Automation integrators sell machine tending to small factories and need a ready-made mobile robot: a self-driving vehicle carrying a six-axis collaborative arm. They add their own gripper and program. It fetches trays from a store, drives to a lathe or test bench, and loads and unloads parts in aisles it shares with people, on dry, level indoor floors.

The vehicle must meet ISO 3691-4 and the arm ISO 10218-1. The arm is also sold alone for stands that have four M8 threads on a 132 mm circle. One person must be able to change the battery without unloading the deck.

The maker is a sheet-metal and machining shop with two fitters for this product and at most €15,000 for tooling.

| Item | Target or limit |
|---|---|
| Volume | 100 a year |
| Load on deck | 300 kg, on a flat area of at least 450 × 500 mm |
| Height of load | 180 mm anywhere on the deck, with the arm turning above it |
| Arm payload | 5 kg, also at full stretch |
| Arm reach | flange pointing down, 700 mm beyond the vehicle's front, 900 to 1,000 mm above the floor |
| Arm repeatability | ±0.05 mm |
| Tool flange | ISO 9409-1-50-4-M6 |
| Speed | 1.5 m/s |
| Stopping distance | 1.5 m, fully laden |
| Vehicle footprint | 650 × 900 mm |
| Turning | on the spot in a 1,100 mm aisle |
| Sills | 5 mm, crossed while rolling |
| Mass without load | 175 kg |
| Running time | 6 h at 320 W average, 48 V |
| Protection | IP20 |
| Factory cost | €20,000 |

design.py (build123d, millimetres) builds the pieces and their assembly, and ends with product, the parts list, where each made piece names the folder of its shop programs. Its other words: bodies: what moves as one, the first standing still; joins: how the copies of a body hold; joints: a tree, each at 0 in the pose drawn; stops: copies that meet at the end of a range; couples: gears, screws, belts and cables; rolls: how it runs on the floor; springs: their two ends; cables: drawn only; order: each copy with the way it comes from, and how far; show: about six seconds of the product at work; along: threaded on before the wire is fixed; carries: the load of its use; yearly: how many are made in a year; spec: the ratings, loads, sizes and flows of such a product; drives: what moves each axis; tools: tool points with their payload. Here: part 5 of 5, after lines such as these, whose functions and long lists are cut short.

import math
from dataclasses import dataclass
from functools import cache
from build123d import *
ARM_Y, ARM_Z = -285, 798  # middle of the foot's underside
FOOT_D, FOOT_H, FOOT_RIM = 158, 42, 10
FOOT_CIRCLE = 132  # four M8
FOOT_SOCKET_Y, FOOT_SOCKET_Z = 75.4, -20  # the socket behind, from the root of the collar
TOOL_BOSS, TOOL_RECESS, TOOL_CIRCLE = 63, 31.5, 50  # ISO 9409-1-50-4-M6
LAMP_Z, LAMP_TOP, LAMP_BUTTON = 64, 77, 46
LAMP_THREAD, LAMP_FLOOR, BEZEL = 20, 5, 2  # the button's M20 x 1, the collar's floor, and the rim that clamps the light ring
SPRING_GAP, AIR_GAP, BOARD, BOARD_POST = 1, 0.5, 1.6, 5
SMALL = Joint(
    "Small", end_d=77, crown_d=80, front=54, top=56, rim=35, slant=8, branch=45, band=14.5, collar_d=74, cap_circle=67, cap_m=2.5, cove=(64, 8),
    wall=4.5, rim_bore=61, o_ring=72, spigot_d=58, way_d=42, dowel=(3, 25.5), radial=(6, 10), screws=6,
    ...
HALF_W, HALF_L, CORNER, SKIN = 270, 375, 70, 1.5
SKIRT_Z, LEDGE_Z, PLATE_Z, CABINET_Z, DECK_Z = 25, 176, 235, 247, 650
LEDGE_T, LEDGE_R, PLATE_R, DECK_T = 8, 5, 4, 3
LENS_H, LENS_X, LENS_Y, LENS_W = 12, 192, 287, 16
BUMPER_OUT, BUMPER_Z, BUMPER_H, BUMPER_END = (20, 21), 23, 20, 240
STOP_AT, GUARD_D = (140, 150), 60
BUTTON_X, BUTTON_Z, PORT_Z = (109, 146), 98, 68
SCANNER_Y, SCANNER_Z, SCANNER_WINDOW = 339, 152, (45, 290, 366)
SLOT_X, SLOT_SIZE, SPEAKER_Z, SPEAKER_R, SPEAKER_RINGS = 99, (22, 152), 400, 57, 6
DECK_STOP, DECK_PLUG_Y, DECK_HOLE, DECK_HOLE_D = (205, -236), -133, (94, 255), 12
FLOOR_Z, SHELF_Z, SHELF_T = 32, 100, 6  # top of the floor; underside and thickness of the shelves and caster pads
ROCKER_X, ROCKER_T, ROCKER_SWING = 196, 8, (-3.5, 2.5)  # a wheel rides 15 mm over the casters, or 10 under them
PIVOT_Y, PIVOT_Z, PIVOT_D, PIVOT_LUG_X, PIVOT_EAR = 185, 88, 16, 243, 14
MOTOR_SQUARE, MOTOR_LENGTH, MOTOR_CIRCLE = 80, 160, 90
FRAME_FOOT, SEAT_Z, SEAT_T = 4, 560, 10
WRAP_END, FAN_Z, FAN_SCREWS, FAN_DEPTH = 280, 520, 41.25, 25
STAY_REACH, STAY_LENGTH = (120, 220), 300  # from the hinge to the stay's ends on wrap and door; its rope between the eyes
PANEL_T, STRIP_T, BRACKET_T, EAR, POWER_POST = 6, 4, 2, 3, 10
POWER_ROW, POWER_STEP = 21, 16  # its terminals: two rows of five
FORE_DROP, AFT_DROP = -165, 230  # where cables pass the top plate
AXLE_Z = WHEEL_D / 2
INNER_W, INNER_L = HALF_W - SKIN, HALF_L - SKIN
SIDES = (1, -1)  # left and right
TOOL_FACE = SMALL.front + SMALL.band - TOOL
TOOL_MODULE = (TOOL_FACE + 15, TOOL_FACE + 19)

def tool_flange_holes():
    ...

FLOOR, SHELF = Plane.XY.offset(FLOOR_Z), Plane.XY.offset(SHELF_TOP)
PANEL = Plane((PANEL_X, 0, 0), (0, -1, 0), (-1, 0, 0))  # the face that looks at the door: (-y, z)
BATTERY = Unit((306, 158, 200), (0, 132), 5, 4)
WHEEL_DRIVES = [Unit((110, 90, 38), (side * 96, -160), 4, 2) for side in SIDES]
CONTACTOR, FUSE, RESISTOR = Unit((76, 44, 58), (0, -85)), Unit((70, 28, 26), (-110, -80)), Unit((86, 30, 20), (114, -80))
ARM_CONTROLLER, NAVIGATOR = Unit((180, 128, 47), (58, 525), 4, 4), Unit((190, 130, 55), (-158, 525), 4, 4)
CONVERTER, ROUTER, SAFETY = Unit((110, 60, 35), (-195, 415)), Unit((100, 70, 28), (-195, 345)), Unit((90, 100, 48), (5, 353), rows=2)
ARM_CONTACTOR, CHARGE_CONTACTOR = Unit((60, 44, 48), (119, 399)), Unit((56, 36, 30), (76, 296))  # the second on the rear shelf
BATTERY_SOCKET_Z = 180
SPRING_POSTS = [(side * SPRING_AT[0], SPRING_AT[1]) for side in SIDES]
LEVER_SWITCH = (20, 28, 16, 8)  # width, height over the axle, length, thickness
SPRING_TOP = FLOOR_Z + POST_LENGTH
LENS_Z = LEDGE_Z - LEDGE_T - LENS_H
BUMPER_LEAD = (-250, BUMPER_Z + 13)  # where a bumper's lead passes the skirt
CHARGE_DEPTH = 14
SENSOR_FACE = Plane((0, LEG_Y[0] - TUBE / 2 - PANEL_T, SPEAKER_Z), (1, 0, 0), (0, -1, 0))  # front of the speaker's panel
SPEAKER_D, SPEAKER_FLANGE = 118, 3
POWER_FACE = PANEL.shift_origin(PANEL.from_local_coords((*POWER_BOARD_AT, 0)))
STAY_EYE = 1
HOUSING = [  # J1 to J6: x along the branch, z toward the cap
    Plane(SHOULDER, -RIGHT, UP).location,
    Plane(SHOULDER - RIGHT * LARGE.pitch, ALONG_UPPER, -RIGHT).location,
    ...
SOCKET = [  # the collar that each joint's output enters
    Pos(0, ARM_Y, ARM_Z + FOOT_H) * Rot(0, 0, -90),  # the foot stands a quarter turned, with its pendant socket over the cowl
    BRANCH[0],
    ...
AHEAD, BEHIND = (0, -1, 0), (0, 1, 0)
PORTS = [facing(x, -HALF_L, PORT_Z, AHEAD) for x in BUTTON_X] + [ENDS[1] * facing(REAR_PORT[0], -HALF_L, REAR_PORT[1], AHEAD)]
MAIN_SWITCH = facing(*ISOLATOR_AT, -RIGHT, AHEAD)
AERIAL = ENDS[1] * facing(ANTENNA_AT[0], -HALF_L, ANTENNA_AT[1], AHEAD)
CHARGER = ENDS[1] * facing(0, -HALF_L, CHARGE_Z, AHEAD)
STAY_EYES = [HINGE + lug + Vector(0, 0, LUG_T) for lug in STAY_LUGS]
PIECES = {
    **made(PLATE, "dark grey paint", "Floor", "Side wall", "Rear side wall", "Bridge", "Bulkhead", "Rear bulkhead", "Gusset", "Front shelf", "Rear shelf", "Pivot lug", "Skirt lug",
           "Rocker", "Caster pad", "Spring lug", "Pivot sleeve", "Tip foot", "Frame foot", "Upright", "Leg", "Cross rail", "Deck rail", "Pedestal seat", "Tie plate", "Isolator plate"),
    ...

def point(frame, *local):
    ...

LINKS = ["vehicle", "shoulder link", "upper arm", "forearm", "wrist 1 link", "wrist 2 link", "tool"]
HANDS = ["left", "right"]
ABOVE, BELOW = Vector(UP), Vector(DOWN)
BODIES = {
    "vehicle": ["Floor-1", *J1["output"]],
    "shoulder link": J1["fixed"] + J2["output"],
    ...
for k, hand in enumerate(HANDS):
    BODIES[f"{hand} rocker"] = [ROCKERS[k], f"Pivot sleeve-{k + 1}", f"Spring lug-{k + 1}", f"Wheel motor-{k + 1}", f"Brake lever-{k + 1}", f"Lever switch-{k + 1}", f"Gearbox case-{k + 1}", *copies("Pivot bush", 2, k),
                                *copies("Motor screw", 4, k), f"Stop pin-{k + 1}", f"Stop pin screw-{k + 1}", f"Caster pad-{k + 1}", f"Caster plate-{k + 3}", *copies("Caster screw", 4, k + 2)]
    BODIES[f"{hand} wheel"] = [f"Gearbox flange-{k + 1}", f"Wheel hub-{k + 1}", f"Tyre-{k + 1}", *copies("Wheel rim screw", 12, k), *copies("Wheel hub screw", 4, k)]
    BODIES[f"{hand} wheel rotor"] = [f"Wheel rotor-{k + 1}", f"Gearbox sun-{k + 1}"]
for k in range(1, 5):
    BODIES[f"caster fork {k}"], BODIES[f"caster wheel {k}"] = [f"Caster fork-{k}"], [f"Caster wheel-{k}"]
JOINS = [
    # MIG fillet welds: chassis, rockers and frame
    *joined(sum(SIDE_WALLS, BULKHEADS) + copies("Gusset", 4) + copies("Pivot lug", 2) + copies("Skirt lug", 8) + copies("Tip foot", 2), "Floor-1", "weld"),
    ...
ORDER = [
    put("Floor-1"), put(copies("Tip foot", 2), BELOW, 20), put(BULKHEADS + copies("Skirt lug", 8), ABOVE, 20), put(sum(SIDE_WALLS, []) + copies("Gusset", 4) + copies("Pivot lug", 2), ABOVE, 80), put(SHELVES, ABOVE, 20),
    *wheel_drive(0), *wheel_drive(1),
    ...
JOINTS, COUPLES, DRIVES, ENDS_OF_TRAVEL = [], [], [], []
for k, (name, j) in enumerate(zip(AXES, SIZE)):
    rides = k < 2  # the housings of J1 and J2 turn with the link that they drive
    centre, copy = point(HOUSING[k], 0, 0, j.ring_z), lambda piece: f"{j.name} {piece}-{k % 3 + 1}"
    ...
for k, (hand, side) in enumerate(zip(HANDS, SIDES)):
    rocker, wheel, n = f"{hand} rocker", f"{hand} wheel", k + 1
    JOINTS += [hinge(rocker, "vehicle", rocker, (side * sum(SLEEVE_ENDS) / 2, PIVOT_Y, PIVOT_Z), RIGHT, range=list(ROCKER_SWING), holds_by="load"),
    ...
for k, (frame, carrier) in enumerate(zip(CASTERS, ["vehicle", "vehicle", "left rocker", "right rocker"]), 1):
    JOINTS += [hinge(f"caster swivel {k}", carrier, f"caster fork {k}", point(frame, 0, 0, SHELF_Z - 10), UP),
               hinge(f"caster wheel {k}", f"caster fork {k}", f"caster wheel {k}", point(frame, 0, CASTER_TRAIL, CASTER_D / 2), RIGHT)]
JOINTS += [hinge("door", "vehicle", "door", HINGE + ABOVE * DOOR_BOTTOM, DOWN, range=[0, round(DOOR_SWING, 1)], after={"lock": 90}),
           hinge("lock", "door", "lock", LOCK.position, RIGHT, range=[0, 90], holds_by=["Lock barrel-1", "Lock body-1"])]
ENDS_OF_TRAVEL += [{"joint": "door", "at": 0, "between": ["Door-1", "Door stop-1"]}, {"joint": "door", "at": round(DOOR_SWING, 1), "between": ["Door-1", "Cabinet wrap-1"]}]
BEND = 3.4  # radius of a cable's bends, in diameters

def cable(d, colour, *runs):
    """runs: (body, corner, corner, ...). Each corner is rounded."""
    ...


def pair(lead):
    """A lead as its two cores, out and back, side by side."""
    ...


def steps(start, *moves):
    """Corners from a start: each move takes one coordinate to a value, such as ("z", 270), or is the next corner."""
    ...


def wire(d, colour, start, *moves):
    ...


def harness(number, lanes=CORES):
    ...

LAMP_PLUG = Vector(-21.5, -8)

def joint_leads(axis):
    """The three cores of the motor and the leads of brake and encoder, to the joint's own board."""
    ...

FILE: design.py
def battery(along):
    return Vector(along, BATTERY.at[1] - BATTERY.size[1] / 2 - 8, FLOOR_Z + BATTERY_SOCKET_Z)


def contactor(along):
    return CONTACTOR.socket(FLOOR, along)


def charging(along):
    return CHARGE_CONTACTOR.socket(SHELF, along)


def panel(unit, y, row=0):
    """A socket of a unit on the equipment panel, so far behind the unit's middle."""
    return unit.socket(PANEL, -y, row)


def safety(y, row=0):
    return panel(SAFETY, y, row)


def navigator(y):
    return panel(NAVIGATOR, y)


def terminal(number):
    """Where a terminal stands on the power board: 1 to 5 below, 6 to 10 above."""
    row, column = divmod(number - 1, 5)
    return (column - 2) * POWER_STEP, (2 * row - 1) * POWER_ROW


def power(number):
    return POWER_FACE.from_local_coords((*terminal(number), POWER_POST + BOARD + 9))


def over(d, colour, start, z, end):
    """From one socket that looks up to another."""
    return wire(d, colour, start, ("z", z), Vector(end.X, end.Y, z), end)


def riser(d, colour, start, end):
    """From a socket on the floor to one on the equipment panel."""
    return wire(d, colour, start, ("z", end.Z), *[("y", end.Y)] * (abs(end.Y - start.Y) > 1), end)


def jumper(d, colour, start, lane, end):
    """From one socket on the equipment panel to another."""
    return wire(d, colour, start, ("x", lane), Vector(lane, end.Y, end.Z), end)


def drop(d, colour, start, lane, y, z, *onward):
    """From the equipment panel out to a lane, along it, and down through the top plate."""
    return wire(d, colour, start, ("x", lane + 16), Vector(lane, start.Y, start.Z - 15), ("y", y), ("z", z), *onward)


# No cable crosses the battery's way out: beside it they keep to the panel's side of LIFT_X, or run under the top plate
LIFT_X, LIFT_Y, CHANNEL_Z, UNDER_LEDGE = 159, 30, 215, 157


def alongside(start, out, level):
    """From a rear unit of the panel forward, until it is past the battery."""
    return steps(start, ("x", out), ("z", level), ("y", LIFT_Y))


def from_navigator(k):
    """Its leads lie one under the other."""
    return alongside(navigator(9 * k - 70), LIFT_X, 440 - 5 * k)


def fore(d, colour, corners, lane, y, z, *onward):
    """On to a lane, and down."""
    return wire(d, colour, *corners, Vector(lane, y, corners[-1].Z), ("z", z), *onward)


def aft(d, colour, start, lane, channel, level, y, *onward):
    """From the panel down through the top plate, and back under its left edge."""
    return wire(d, colour, start, ("x", lane), Vector(lane, start.Y - 40, CABINET_Z + 15), ("z", level), ("x", channel), ("y", y), *onward)


def charge_lead(corners, y, channel, front, socket):
    """From the rear skirt under the top plate's right edge to the battery's charge port."""
    return wire(6, "black", *corners, ("y", y), ("z", socket.Z), ("x", channel), ("y", front), ("x", socket.X), socket)


def arm_feed(offset):
    return [("vehicle", *steps(panel(ARM_CONTROLLER, offset - 56), ("x", -offset), ("y", ARM_Y), ("z", SEAT_Z)))]


def wheel_drive_socket(k, outward):
    return WHEEL_DRIVES[k].socket(FLOOR, SIDES[k] * outward)


def wheel_cables(k):
    leads = [(d, colour, wheel_drive_socket(k, x), z) for d, colour, x, z in ((7, "orange", 40, 165), (4, "green", 30, 150))]
    return [over(7, "black", contactor(SIDES[k] * 28), 122, wheel_drive_socket(k, 8)),
            *(cable(d, colour, ("vehicle", *steps(p, ("z", z))), (f"{HANDS[k]} rocker", *steps((p.X, 0, z), ("z", AXLE_Z + MOTOR_SQUARE / 2)))) for d, colour, p, z in leads)]


def wheel_safety(k):
    """The leads of a wheel's safety encoder and of its lever's switch, to the safety controller."""
    (width, height, _, t), side, back = LEVER_SWITCH, SIDES[k], ROCKER_X - MOTOR_LENGTH

    def lead(colour, on_motor, x, y, end):
        return cable(3, colour, (f"{HANDS[k]} rocker", *on_motor), ("vehicle", *steps((side * x, y, 175), ("z", end.Z), Vector(140, end.Y, end.Z), end)))

    return [lead("green", steps((side * (back + 8), 0, AXLE_Z + MOTOR_SQUARE / 2), ("z", 140)), back + 8, -58, safety((-26, 13)[k], 1)),
            *pair(lead("yellow", steps((side * (back - t / 2), -width / 2, AXLE_Z + height), ("y", -50)), back + 2, -50, safety((2, 20)[k], 1)))]


SCANNER_LEAD_Z = 142


def to_scanner(end, x):
    lead_in = [("z", SCANNER_LEAD_Z), ("x", x)] if end > 0 else [Vector(x, -255, SCANNER_LEAD_Z)]
    return [*lead_in, ("y", end * (SCANNER_WINDOW[1] + 3)), ("z", SCANNER_Z + 12)]


def to_light(end, x):
    p = Vector(HALF_W - LENS_W - 2, end * (LENS_Y + 10), LENS_Z + LENS_H / 2)
    return [Vector(x, end * AFT_DROP, p.Z), ("y", p.Y), p]


def light_jumper(end):
    """It goes off with the cover, and so passes before the scanner."""
    a, b = (Vector(side * (LENS_X + 4), end * (HALF_L - LENS_W - 2), LENS_Z + LENS_H / 2) for side in SIDES)
    inside, outside = end * (HALF_L - 55), end * (INNER_L - 4.5)
    return wire(2, "black", a, ("y", inside), ("x", 50), ("y", outside), ("x", -50), ("y", inside), ("x", b.X), b)


def to_bumper(end):
    side, (y, z) = -end, BUMPER_LEAD
    return [("x", side * 212), Vector(side * 259, end * 222, 196), ("y", side * y), ("z", z), ("x", side * HALF_W)]


def to_front(x, z, y, level, depth):
    """Over the front shelf, down before it and into the back of a fitting."""
    return [Vector(x, -262, level), ("y", y), ("z", z), ("y", depth - HALF_L)]


def camera_cable(side, k):
    return fore(4, "black", from_navigator(k), side * 40, -205, 272, ("y", SENSOR_FACE.origin.Y - 18), ("x", side * SLOT_X), ("z", SPEAKER_Z - 82))


def deck_stop(side, y):
    return Vector(side * DECK_STOP[0], DECK_STOP[1] + y, DECK_Z - DECK_T - 44)


ISOLATOR_BACK, SOCKET_BACK = MAIN_SWITCH.position + Vector(40, 0), PORTS[2].position - Vector(0, 16)
CHARGER_BACK, ANTENNA_BACK = CHARGER.position - Vector(0, SKIN + CHARGE_DEPTH), AERIAL.position - Vector(0, 12)
LAMP_WAY = [LAMP_PLUG + ABOVE * (SMALL.board_z + BOARD + 4), LAMP_PLUG + ABOVE * (LAMP_Z - 10), (0, 0, LAMP_Z - 10), (0, 0, LAMP_Z - LAMP_FLOOR - 1)]
TOOL_WAY = [(0, 10, TOOL_MODULE[1]), (0, 10, tool_flange_holes()["socket"][0].at.Z), (0, SMALL.end_d / 2 - 16, tool_flange_holes()["socket"][0].at.Z)]


def door_stay():
    """A wire rope, which hangs in a loop behind the shut door. With the door wide open its eyes are 289 apart, and the rest goes into its turns out of them."""
    (a, b), (near, far), d, out = (eye + Vector(14, 0, STAY_EYE / 2) for eye in STAY_EYES), STAY_REACH, 1.5, 6
    corners = 4 * (2 - math.pi / 2) * BEND * d
    low = (a.Z + b.Z + (far - near) + 2 * out - corners - STAY_LENGTH) / 2
    return cable(d, "grey", ("vehicle", *steps(a, ("x", a.X + out), ("z", low))), ("door", *steps((b.X + out, b.Y, low), ("z", b.Z), b)))


# Rails
#   48 V: battery, 80 A -> main fuse -> isolator -> contactor, both poles in the plus lead. Ahead of its contacts, each behind its own fuse: the converter, 4 A, and the
#     arm controller's logic, 2 A. Behind them: two wheel drives, 20 A each (60 A peak), and through the arm contactor, in series, the arm's motors, 30 A.
#   Charging, 20 A, to the battery's charge port: from the socket, and from the docking contacts through both poles of the charging contactor, so that they are dead off the dock.
#   48 V for the arm's motors: arm controller -> J1 to J6, looped from board to board in two pairs of cores. To the elbow 2 x 1.5 mm2 a pole in XT30 plugs: 30 A, 60 A peak.
#     Beyond it 2 x 0.5 mm2 in Pico-Lock plugs: 13 A, behind a 6.3 A fuse link in each of the two plugs that leave J3. The three wrist motors draw 10 A at their rating.
#   48 V for the arm's logic, 0.6 A, and for its brakes, 0.5 A: arm controller -> the grey lead, with the bus pair. The logic rail stays on through a stop, and with it the
#     encoders and the flange's 24 V, 0.8 A (tool module). The brake rail is cut by the stop; a key held on the pendant feeds it, so that one joint at a time can be freed.
#     Pins 1 to 4 of a shaft's signal plug are logic, brake, CAN high and CAN low, and a branch's lie the other way round: the lead is wired 1 to 4 from shaft to branch, and 1 to 1 from J2 to J3.
#   24 V: converter, 8 A -> power board, terminal 6. Its fused terminals: 1 and 4 scanners, 2 and 5 corner lights, 3 logic of the wheel drives,
#     7 safety controller, and through its contacts the three contactors' coils and the wheel brakes, 8 router, 9 navigation controller, 10 fan.
#   12 V and 3.3 V: made from the logic rail on each driver board, for its gate drivers, controller and encoder.
# Drivers and inputs
#   Joint motors (13 A and 3.5 A; 19 A and 8 A peak; three orange cores of 1.5 and 0.5 mm2), brakes (red) and encoders (white): the joint's own board. Pause button and its ring: J6's board.
#   Wheel motors with their brakes (orange) and encoders (green): the wheel drives, on the navigation controller's CAN bus. Braking resistor: the left drive.
#   Scanners, arm controller and the first service port: Ethernet, through the router and its antenna. Cameras, second port (USB), speaker, start button and battery data: navigation controller.
#   Safety controller (yellow), on two channels: three stop buttons, two bumpers, both scanners' protective fields, both brake levers' switches, the wheels' safety encoders (green),
#     the arm controller's standstill, each contactor's mirror contact (in its coil's lead), the reset button, and the navigation controller's request to dock or to work.
#     Two channels are drawn as one pair of cores
# Stops
#   Fields: the safety controller picks each scanner's set by measured speed and direction, out to 1.4 m at 1.5 m/s. Under 0.1 m/s it may pick the set that leaves out the dock
#     or the machine ahead; the arm works only while the wheels stand still. It closes the charging contactor only at a standstill in the dock's set.
#   Protective stop, when a field is entered: wheels (1.2 m/s2) and arm ramp down and hold under power, and it watches them. Nothing is switched, and work goes on once the field is clear.
#   Emergency stop, by a button, a bumper, a lever off its switch or a ramp that is missed: the same ramp. At a standstill, or after 1.5 s at most, its contacts drop the contactor and
#     the arm contactor, open the arm's brake rail, and cut each wheel drive's safe torque off inputs and the 24 V of its brake, so that every drive is cut twice and every brake closes.
#     It resets only with both levers home and both mirror contacts closed.
# Every lead is plugged at both ends, and tied to frame or chassis; the ties are left off
CABLES = [
    # 48 V
    wire(7, "red", battery(-90), ("y", FUSE.socket(FLOOR, 20).Y), FUSE.socket(FLOOR, 20)),
    wire(7, "red", FUSE.socket(FLOOR, -5), ("z", ISOLATOR_BACK.Z), ISOLATOR_BACK - Vector(0, 10)),
    wire(7, "red", contactor(-20), ("z", ISOLATOR_BACK.Z), ISOLATOR_BACK + Vector(100, 5), ISOLATOR_BACK + Vector(0, 5)),
    wire(7, "black", battery(-12), ("y", contactor(-12).Y), contactor(-12)),
    wire(7, "black", contactor(9), ("z", 330), Vector(9, panel(ARM_CONTACTOR, 9).Y, panel(ARM_CONTACTOR, 9).Z), panel(ARM_CONTACTOR, 9)),
    jumper(7, "black", panel(ARM_CONTACTOR, -4), 144, panel(ARM_CONTROLLER, -40)),
    riser(4, "black", contactor(1), panel(ARM_CONTROLLER, -8)),
    wire(5, "black", contactor(18), ("z", 380), ("x", 170), Vector(170, 100, panel(CONVERTER, 22).Z), ("y", panel(CONVERTER, 22).Y), panel(CONVERTER, 22)),
    charge_lead([SOCKET_BACK], AFT_DROP + 5, -225, 0, battery(-104)),
    wire(6, "black", Vector(charging(-19).X, CHARGER_BACK.Y, charging(0).Z), ("y", 350), Vector(charging(-19).X, 318, UNDER_LEDGE), ("y", charging(0).Y), charging(-19)),
    charge_lead(steps(charging(0), ("z", UNDER_LEDGE)), AFT_DROP - 5, -212, 14, battery(-117)),
    *wheel_cables(0), *wheel_cables(1),
    over(4, "white", wheel_drive_socket(0, 20), 100, RESISTOR.socket(FLOOR, 2)),
    # 24 V
    jumper(5, "black", panel(CONVERTER, -30), 177, power(6)),
    jumper(3, "black", power(7), 165, safety(-33)),
    jumper(3, "black", power(8), 157, panel(ROUTER, -38)),
    wire(4, "black", *from_navigator(0), ("y", power(9).Y), ("z", power(9).Z), power(9)),
    *pair(wire(3, "black", power(10), ("x", 150), ("z", FAN_Z), ("y", 300), Vector(44, 325, FAN_Z), ("y", INNER_L - FAN_DEPTH))),
    aft(4, "black", power(1), 168, 219, CHANNEL_Z, AFT_DROP + 6, *to_scanner(1, 10)),
    *pair(aft(2, "black", power(2), 168, 228, CHANNEL_Z, AFT_DROP, *to_light(1, 228))), *pair(light_jumper(1)),
    drop(3, "black", power(3), 62, FORE_DROP, 135, ("y", wheel_drive_socket(0, 0).Y), wheel_drive_socket(0, -34)),
    over(3, "black", wheel_drive_socket(0, -42), 88, wheel_drive_socket(1, -42)),
    drop(4, "black", power(4), 36, FORE_DROP, SCANNER_LEAD_Z, *to_scanner(-1, 10)),
    *pair(drop(2, "black", power(5), 154, FORE_DROP, 208, Vector(175, -205, 208), *to_light(-1, 200))), *pair(light_jumper(-1)),
    # Data
    fore(4, "grey", from_navigator(1), 120, -5, battery(120).Z, battery(120)),
    jumper(4, "blue", navigator(66), LIFT_X, panel(ROUTER, 29)),
    jumper(4, "blue", panel(ROUTER, -28), 164, panel(ARM_CONTROLLER, 62)),
    wire(4, "blue", panel(ROUTER, 18), ("x", 176), Vector(168, AFT_DROP - 6, 280), *to_scanner(1, -10)),
    wire(3, "black", panel(ROUTER, 38), ("x", ANTENNA_BACK.X), ("y", 335), ("z", ANTENNA_BACK.Z), ANTENNA_BACK),
    fore(4, "blue", [*alongside(panel(ROUTER, -5), 178, 268), Vector(-20, -70, 268)], -46, FORE_DROP, SCANNER_LEAD_Z, *to_scanner(-1, -10)),
    fore(4, "blue", alongside(panel(ROUTER, -15), 178, 281), 44, FORE_DROP - 8, 186, Vector(90, -215, 186), *to_front(BUTTON_X[0] + 6, PORT_Z, -345, 126, 16)),
    fore(4, "black", from_navigator(2), 120, FORE_DROP, 218, Vector(160, -222, 205), *to_front(BUTTON_X[1] + 6, PORT_Z, -345, 126, 16)),
    *pair(fore(2.5, "grey", from_navigator(3), 105, FORE_DROP + 8, 200, Vector(102, -215, 170), *to_front(BUTTON_X[0], BUTTON_Z, -348, 118, 18))),
    fore(4, "violet", from_navigator(4), 70, FORE_DROP, 150, ("y", wheel_drive_socket(0, 0).Y), wheel_drive_socket(0, -26)),
    wire(4, "violet", wheel_drive_socket(0, -16), ("z", 100), Vector(55, -178, 108), ("x", -55), wheel_drive_socket(1, -16) + ABOVE * 30, wheel_drive_socket(1, -16)),
    camera_cable(1, 5), camera_cable(-1, 6),
    *pair(wire(3, "black", *from_navigator(7), Vector(0, -230, SPEAKER_Z), ("y", SENSOR_FACE.origin.Y + PANEL_T + SPEAKER_FLANGE))),
    # Safety circuit
    riser(3, "yellow", contactor(-5), safety(-27)),
    jumper(3, "yellow", safety(-21), 164, panel(ARM_CONTROLLER, 37)),
    *pair(drop(3, "yellow", safety(-15), 97, FORE_DROP + 14, 212, Vector(STOP_AT[0] - 8, -215, 196), Vector(STOP_AT[0], -255, STOP_AT[1]), ("y", 44 - INNER_L))),
    *pair(wire(3, "yellow", safety(-9), ("x", 165), ("z", 580), ("y", DECK_STOP[1] - 6), ("x", DECK_STOP[0]), deck_stop(1, -6))),
    *pair(wire(3, "yellow", deck_stop(1, 6), ("z", 590), ("x", 135), ("y", -150), ("x", -135), ("y", DECK_STOP[1] + 6), ("x", -DECK_STOP[0]), deck_stop(-1, 6))),
    *pair(drop(2.5, "yellow", safety(-3), 50, FORE_DROP + 36, 176, Vector(BUTTON_X[1], -226, 176), *to_front(BUTTON_X[1], BUTTON_Z, -348, 118, 18))),
    *pair(drop(3, "yellow", safety(3), 28, FORE_DROP + 30, 196, *to_bumper(-1))),
    drop(3, "yellow", safety(9), -32, FORE_DROP, SCANNER_LEAD_Z, *to_scanner(-1, 0)),
    drop(4, "yellow", safety(15), 89, FORE_DROP + 6, 136, ("y", wheel_drive_socket(0, 0).Y), wheel_drive_socket(0, -7)),
    drop(4, "yellow", safety(21), -62, FORE_DROP + 20, 124, Vector(wheel_drive_socket(1, -26).X, wheel_drive_socket(1, 0).Y, 124), wheel_drive_socket(1, -26)),
    aft(3, "yellow", safety(27), 150, 211, CHANNEL_Z, AFT_DROP, *to_scanner(1, 0)),
    *pair(aft(3, "yellow", safety(33), 140, 195, 196, AFT_DROP, *to_bumper(1))),
    *wheel_safety(0), *wheel_safety(1),
    jumper(3, "yellow", safety(-33, 1), 162, panel(ARM_CONTACTOR, 22)),
    wire(3, "yellow", safety(27, 1), ("x", 128), ("z", 372), Vector(128, -60, 340), ("z", 205), ("x", 203), ("y", AFT_DROP + 7), ("x", charging(19).X), ("z", UNDER_LEDGE), ("y", charging(0).Y), charging(19)),
    wire(3, "yellow", safety(34, 1), ("x", 171), Vector(171, 165, 425), navigator(50) - Vector(15, 0), navigator(50)),
    door_stay(),
    # Arm
    wire(4, "black", panel(ARM_CONTROLLER, -68), ("x", 14), ("y", ARM_Y + 14), ("z", ARM_Z + FOOT_H + FOOT_SOCKET_Z), Vector(40, ARM_Y, ARM_Z + FOOT_H + FOOT_SOCKET_Z), ("x", FOOT_SOCKET_Y - 14)),
    *(lead for number in range(6) for lead in harness(number)), *harness(6, (-1, 0)),
    *(lead for axis in range(6) for lead in joint_leads(axis)),
    cable(1, "green", (LINKS[5], *map(Plane(HOUSING[5]).from_local_coords, LAMP_WAY))),
    cable(1.5, "black", (LINKS[6], *map(Plane(SOCKET[5]).from_local_coords, TOOL_WAY))),
]

product = {
    "name": "Mobile manipulator: 300 kg differential base with a six-axis 5 kg arm",
    "yearly": 100,
    "pieces": PIECES,
    "bodies": BODIES,
    "joins": JOINS,
    "joints": JOINTS,
    "stops": ENDS_OF_TRAVEL,
    "couples": COUPLES,
    "drives": DRIVES,
    "springs": [{"copy": f"Traction spring-{k + 1}", "from": [f"{hand} rocker", [*SPRING_POSTS[k], PIVOT_Z]], "to": ["vehicle", [*SPRING_POSTS[k], SPRING_TOP]]} for k, hand in enumerate(HANDS)],
    "tools": [{"on": "Tool flange-1", "at": point(SOCKET[5], 0, 0, TOOL_FACE), "payload_kg": 5}],
    "rolls": {"along": list(AHEAD), "wheels": [[f"{hand} wheel", f"Tyre-{k + 1}"] for k, hand in enumerate(HANDS)] + [[f"caster wheel {k}", f"Caster wheel-{k}"] for k in range(1, 5)]},
    "cables": CABLES,
    "order": ORDER,
    "carries": [{"on": ["Deck-1"], "newtons": 2943}],
    "show": [
        {"move": {"roll": 500}, "seconds": 1.2},
        {"light": True, "move": {"base": -25, "shoulder": 28, "elbow": -40, "wrist 1": -78, "wrist 2": 90, "wrist 3": 180}, "seconds": 1.4},
        {"move": {"base": 0, "shoulder": -10, "elbow": -30, "wrist 1": -50, "wrist 3": 60}, "seconds": 0.8},
        {"move": {"base": 180, "shoulder": 5, "elbow": -25, "wrist 1": -70, "wrist 3": -180}, "seconds": 1.5},
        {"move": {"shoulder": 22, "elbow": -5, "wrist 1": -107}, "seconds": 0.7},
        {"move": {"base": 0, "shoulder": 0, "elbow": 0, "wrist 1": 0, "wrist 2": 0, "wrist 3": 0}, "seconds": 1.4},
    ],
    "spec": {"size": [2 * (HALF_W + BUMPER_OUT[0]), None, None], "grams": 150000, "volts": 48, "watts": 320, "run_hours": 6, "ip": 20,
             "mates": [["Tool flange-1", f"PCD {TOOL_CIRCLE}"], ["Foot-1", f"PCD {FOOT_CIRCLE}"]]},
}
